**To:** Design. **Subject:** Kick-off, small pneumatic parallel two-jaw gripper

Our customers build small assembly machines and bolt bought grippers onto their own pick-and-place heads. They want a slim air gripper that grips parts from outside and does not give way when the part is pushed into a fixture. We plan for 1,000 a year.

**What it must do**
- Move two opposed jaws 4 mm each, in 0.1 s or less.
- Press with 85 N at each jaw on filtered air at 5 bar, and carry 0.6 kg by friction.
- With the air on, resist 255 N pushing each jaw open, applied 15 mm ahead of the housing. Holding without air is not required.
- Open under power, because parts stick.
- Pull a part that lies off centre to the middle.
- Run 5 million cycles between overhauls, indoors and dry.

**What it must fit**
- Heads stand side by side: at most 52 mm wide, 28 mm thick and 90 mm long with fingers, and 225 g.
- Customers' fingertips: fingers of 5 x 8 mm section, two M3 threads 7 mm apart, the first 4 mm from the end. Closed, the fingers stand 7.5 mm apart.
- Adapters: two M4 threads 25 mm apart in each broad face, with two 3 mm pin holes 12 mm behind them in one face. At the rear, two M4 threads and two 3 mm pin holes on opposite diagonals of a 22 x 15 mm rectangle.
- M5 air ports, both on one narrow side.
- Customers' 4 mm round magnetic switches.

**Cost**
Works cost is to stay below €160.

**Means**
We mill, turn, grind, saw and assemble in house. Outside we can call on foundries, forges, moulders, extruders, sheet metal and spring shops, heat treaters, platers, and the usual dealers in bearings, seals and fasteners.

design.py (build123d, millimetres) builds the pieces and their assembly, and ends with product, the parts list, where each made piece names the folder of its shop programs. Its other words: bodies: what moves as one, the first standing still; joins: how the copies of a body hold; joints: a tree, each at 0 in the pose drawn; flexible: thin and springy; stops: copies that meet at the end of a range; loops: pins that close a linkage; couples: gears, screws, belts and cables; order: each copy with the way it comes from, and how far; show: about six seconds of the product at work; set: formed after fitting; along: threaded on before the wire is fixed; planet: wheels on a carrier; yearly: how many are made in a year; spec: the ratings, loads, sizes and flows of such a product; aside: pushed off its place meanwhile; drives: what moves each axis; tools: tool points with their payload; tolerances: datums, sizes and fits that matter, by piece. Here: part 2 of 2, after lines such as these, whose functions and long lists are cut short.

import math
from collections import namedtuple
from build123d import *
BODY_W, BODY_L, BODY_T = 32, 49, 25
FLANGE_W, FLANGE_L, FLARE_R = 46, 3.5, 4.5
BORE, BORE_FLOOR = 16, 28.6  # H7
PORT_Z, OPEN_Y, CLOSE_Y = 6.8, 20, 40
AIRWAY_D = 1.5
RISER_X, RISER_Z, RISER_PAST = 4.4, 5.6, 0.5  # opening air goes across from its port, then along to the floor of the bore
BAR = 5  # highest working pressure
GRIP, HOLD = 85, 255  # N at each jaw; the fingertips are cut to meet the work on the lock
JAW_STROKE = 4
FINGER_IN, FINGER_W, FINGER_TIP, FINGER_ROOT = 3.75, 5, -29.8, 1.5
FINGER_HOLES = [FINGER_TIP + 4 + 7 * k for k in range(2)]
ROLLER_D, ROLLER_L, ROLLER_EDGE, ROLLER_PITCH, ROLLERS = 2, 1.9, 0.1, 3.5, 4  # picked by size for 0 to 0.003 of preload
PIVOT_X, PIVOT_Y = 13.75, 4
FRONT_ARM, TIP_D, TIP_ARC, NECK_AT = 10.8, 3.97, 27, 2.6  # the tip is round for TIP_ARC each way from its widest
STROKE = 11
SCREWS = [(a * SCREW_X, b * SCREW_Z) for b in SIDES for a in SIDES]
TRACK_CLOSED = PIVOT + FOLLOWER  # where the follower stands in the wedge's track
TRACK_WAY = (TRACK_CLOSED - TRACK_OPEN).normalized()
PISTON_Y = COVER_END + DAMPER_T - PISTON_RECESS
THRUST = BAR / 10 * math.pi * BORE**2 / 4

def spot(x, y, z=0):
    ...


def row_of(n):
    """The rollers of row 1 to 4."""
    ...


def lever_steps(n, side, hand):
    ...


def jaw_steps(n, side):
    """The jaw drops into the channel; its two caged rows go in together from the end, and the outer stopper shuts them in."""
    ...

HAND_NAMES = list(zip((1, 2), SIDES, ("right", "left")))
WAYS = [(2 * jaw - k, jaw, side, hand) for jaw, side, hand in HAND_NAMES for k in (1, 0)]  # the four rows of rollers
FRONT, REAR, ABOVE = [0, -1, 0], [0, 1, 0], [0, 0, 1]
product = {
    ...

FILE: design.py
    "loops": [
        *[{"type": "slot", "between": ["piston", f"{hand} follower"], "at": spot(side * TRACK_CLOSED.X, TRACK_CLOSED.Y), "axis": ABOVE, "along": [side * TRACK_WAY.X, TRACK_WAY.Y, 0]}
          for _, side, hand in HAND_NAMES],
        *[{"type": "slot", "between": [f"{hand} jaw", f"{hand} lever"], "at": spot(side * PIVOT_X, PIVOT_Y - FRONT_ARM), "axis": ABOVE, "along": REAR}
          for _, side, hand in HAND_NAMES],
    ],
    "couples": [  # each roller rolls between jaw and guide, and takes its cage along
        *[{"follows": f"cage {n}", "drive": f"{hand} jaw", "ratio": 0.5, "between": [row_of(n)[0], f"Jaw-{jaw}"], "friction": True, "planet": True}
          for n, jaw, _, hand in WAYS],
        *[{"follows": copy.lower(), "drive": f"{hand} jaw", "ratio": math.degrees(1 / ROLLER_D), "between": [copy, f"Jaw-{jaw}"], "friction": True, "planet": True}
          for n, jaw, _, hand in WAYS for copy in row_of(n)],
    ],
    # The thrust is that of closing at 5 bar; opening, on the rod's side, gives 86 N
    "drives": [{"joint": "piston", "by": ["Body-1", "Piston-1"], "rated": round(THRUST), "peak": round(THRUST), "speed": 150}],
    "tools": [{"on": "Jaw-1", "at": spot(FINGER_IN, sum(FINGER_HOLES) / 2), "payload_kg": 0.6}],
    "order": [
        {"put": ["Body-1"]},
        {"group": "cover", "steps": [
            {"put": ["Rod cover-1"]},
            {"put": ["Rod seal-1"], "from": REAR, "travel": 6}]},
        {"put": ["@cover"], "from": REAR, "travel": 32},
        *[step for n, side, hand in HAND_NAMES for step in lever_steps(n, side, hand)],
        {"group": "wedge", "steps": [
            {"put": ["Wedge rod-1"]},
            {"put": ["Cross pin-1"], "from": ABOVE, "travel": 12},
            *[{"put": [f"Shoe-{n}"], "from": [0, 0, side], "travel": 6} for n, side, _ in HAND_NAMES]]},
        # The levers are still free, and swing a little aside as the wedge's crests pass their rollers
        {"put": ["@wedge"], "from": FRONT, "travel": 42, "aside": {f"Follower roller-{n}": [side * 0.1, 0, 0] for n, side, _ in HAND_NAMES}},
        {"group": "piston", "steps": [
            {"put": ["Piston-1"]},
            {"put": ["Piston seal-1"], "from": FRONT, "travel": 6},
            {"put": ["Rod seal-2"], "from": FRONT, "travel": 6},
            {"put": ["Damper-1"], "from": FRONT, "travel": 6},
            {"put": ["Ring magnet-1"], "from": REAR, "travel": 6},
            {"put": ["Magnet holder-1"], "from": REAR, "travel": 6}]},
        {"put": ["@piston"], "from": REAR, "travel": 26},
        {"put": ["Piston bolt, thread lock-1"], "from": REAR, "travel": 28},
        {"group": "cap", "steps": [
            {"put": ["Rear cap-1"]},
            {"put": ["Cap O-ring-1"], "from": FRONT, "travel": 6},
            {"put": ["Damper-2"], "from": FRONT, "travel": 6}]},
        {"put": ["@cap"], "from": REAR, "travel": 12},
        {"put": ["Circlip-1"], "from": REAR, "travel": 8},
        {"put": ["Guide dowel-1", "Guide dowel-2"], "from": FRONT, "travel": 12},
        {"put": ["Guide-1"], "from": FRONT, "travel": 15},
        {"put": [f"Guide screw, thread lock-{k + 1}" for k in range(len(SCREWS))], "from": FRONT, "travel": 20},
        *[step for n, side, _ in HAND_NAMES for step in jaw_steps(n, side)],
    ],
    "show": [
        {"move": {"piston": STROKE}, "seconds": 1.2},
        {"move": {"piston": 0}, "seconds": 1.6},
        {"move": {"piston": STROKE}, "seconds": 0.8},
        {"move": {"piston": 0}, "seconds": 0.8},
        {"move": {"piston": STROKE}, "seconds": 0.8},
        {"move": {"piston": 0}, "seconds": 0.8},
    ],
    "spec": {
        "size": [FLANGE_W, BODY_L - FINGER_TIP, BODY_T],
        "grams": 190,
        "mates": [["Body-1", "M5"], ["Body-1", "M4"], ["Jaw-1", "M3"], ["Jaw-2", "M3"]],
        "work": [{"drive": "piston", "by": "fluid", "out": "right jaw", "travel": JAW_STROKE, "newtons": GRIP, "rated": round(THRUST)}],
        "loads": [
            {"in": "Body-1", "bar": BAR},
            *[{"on": f"Jaw-{n}", "newtons": HOLD, "way": [side, 0, 0], "at": spot(side * FINGER_IN, FINGER_HOLES[0])} for n, side, _ in HAND_NAMES]],
        "flows": [
            {"of": "air", "bar": BAR, "in": spot(BODY_W / 2 - 1, CLOSE_Y, -PORT_Z), "out": spot(0, CLOSE_Y), "bore": AIRWAY_D},
            {"of": "air", "bar": BAR, "in": spot(BODY_W / 2 - 1, OPEN_Y, PORT_Z), "out": spot(-RISER_X, (BORE_FLOOR + PISTON_Y) / 2, -RISER_Z), "bore": 1}],
    },
}
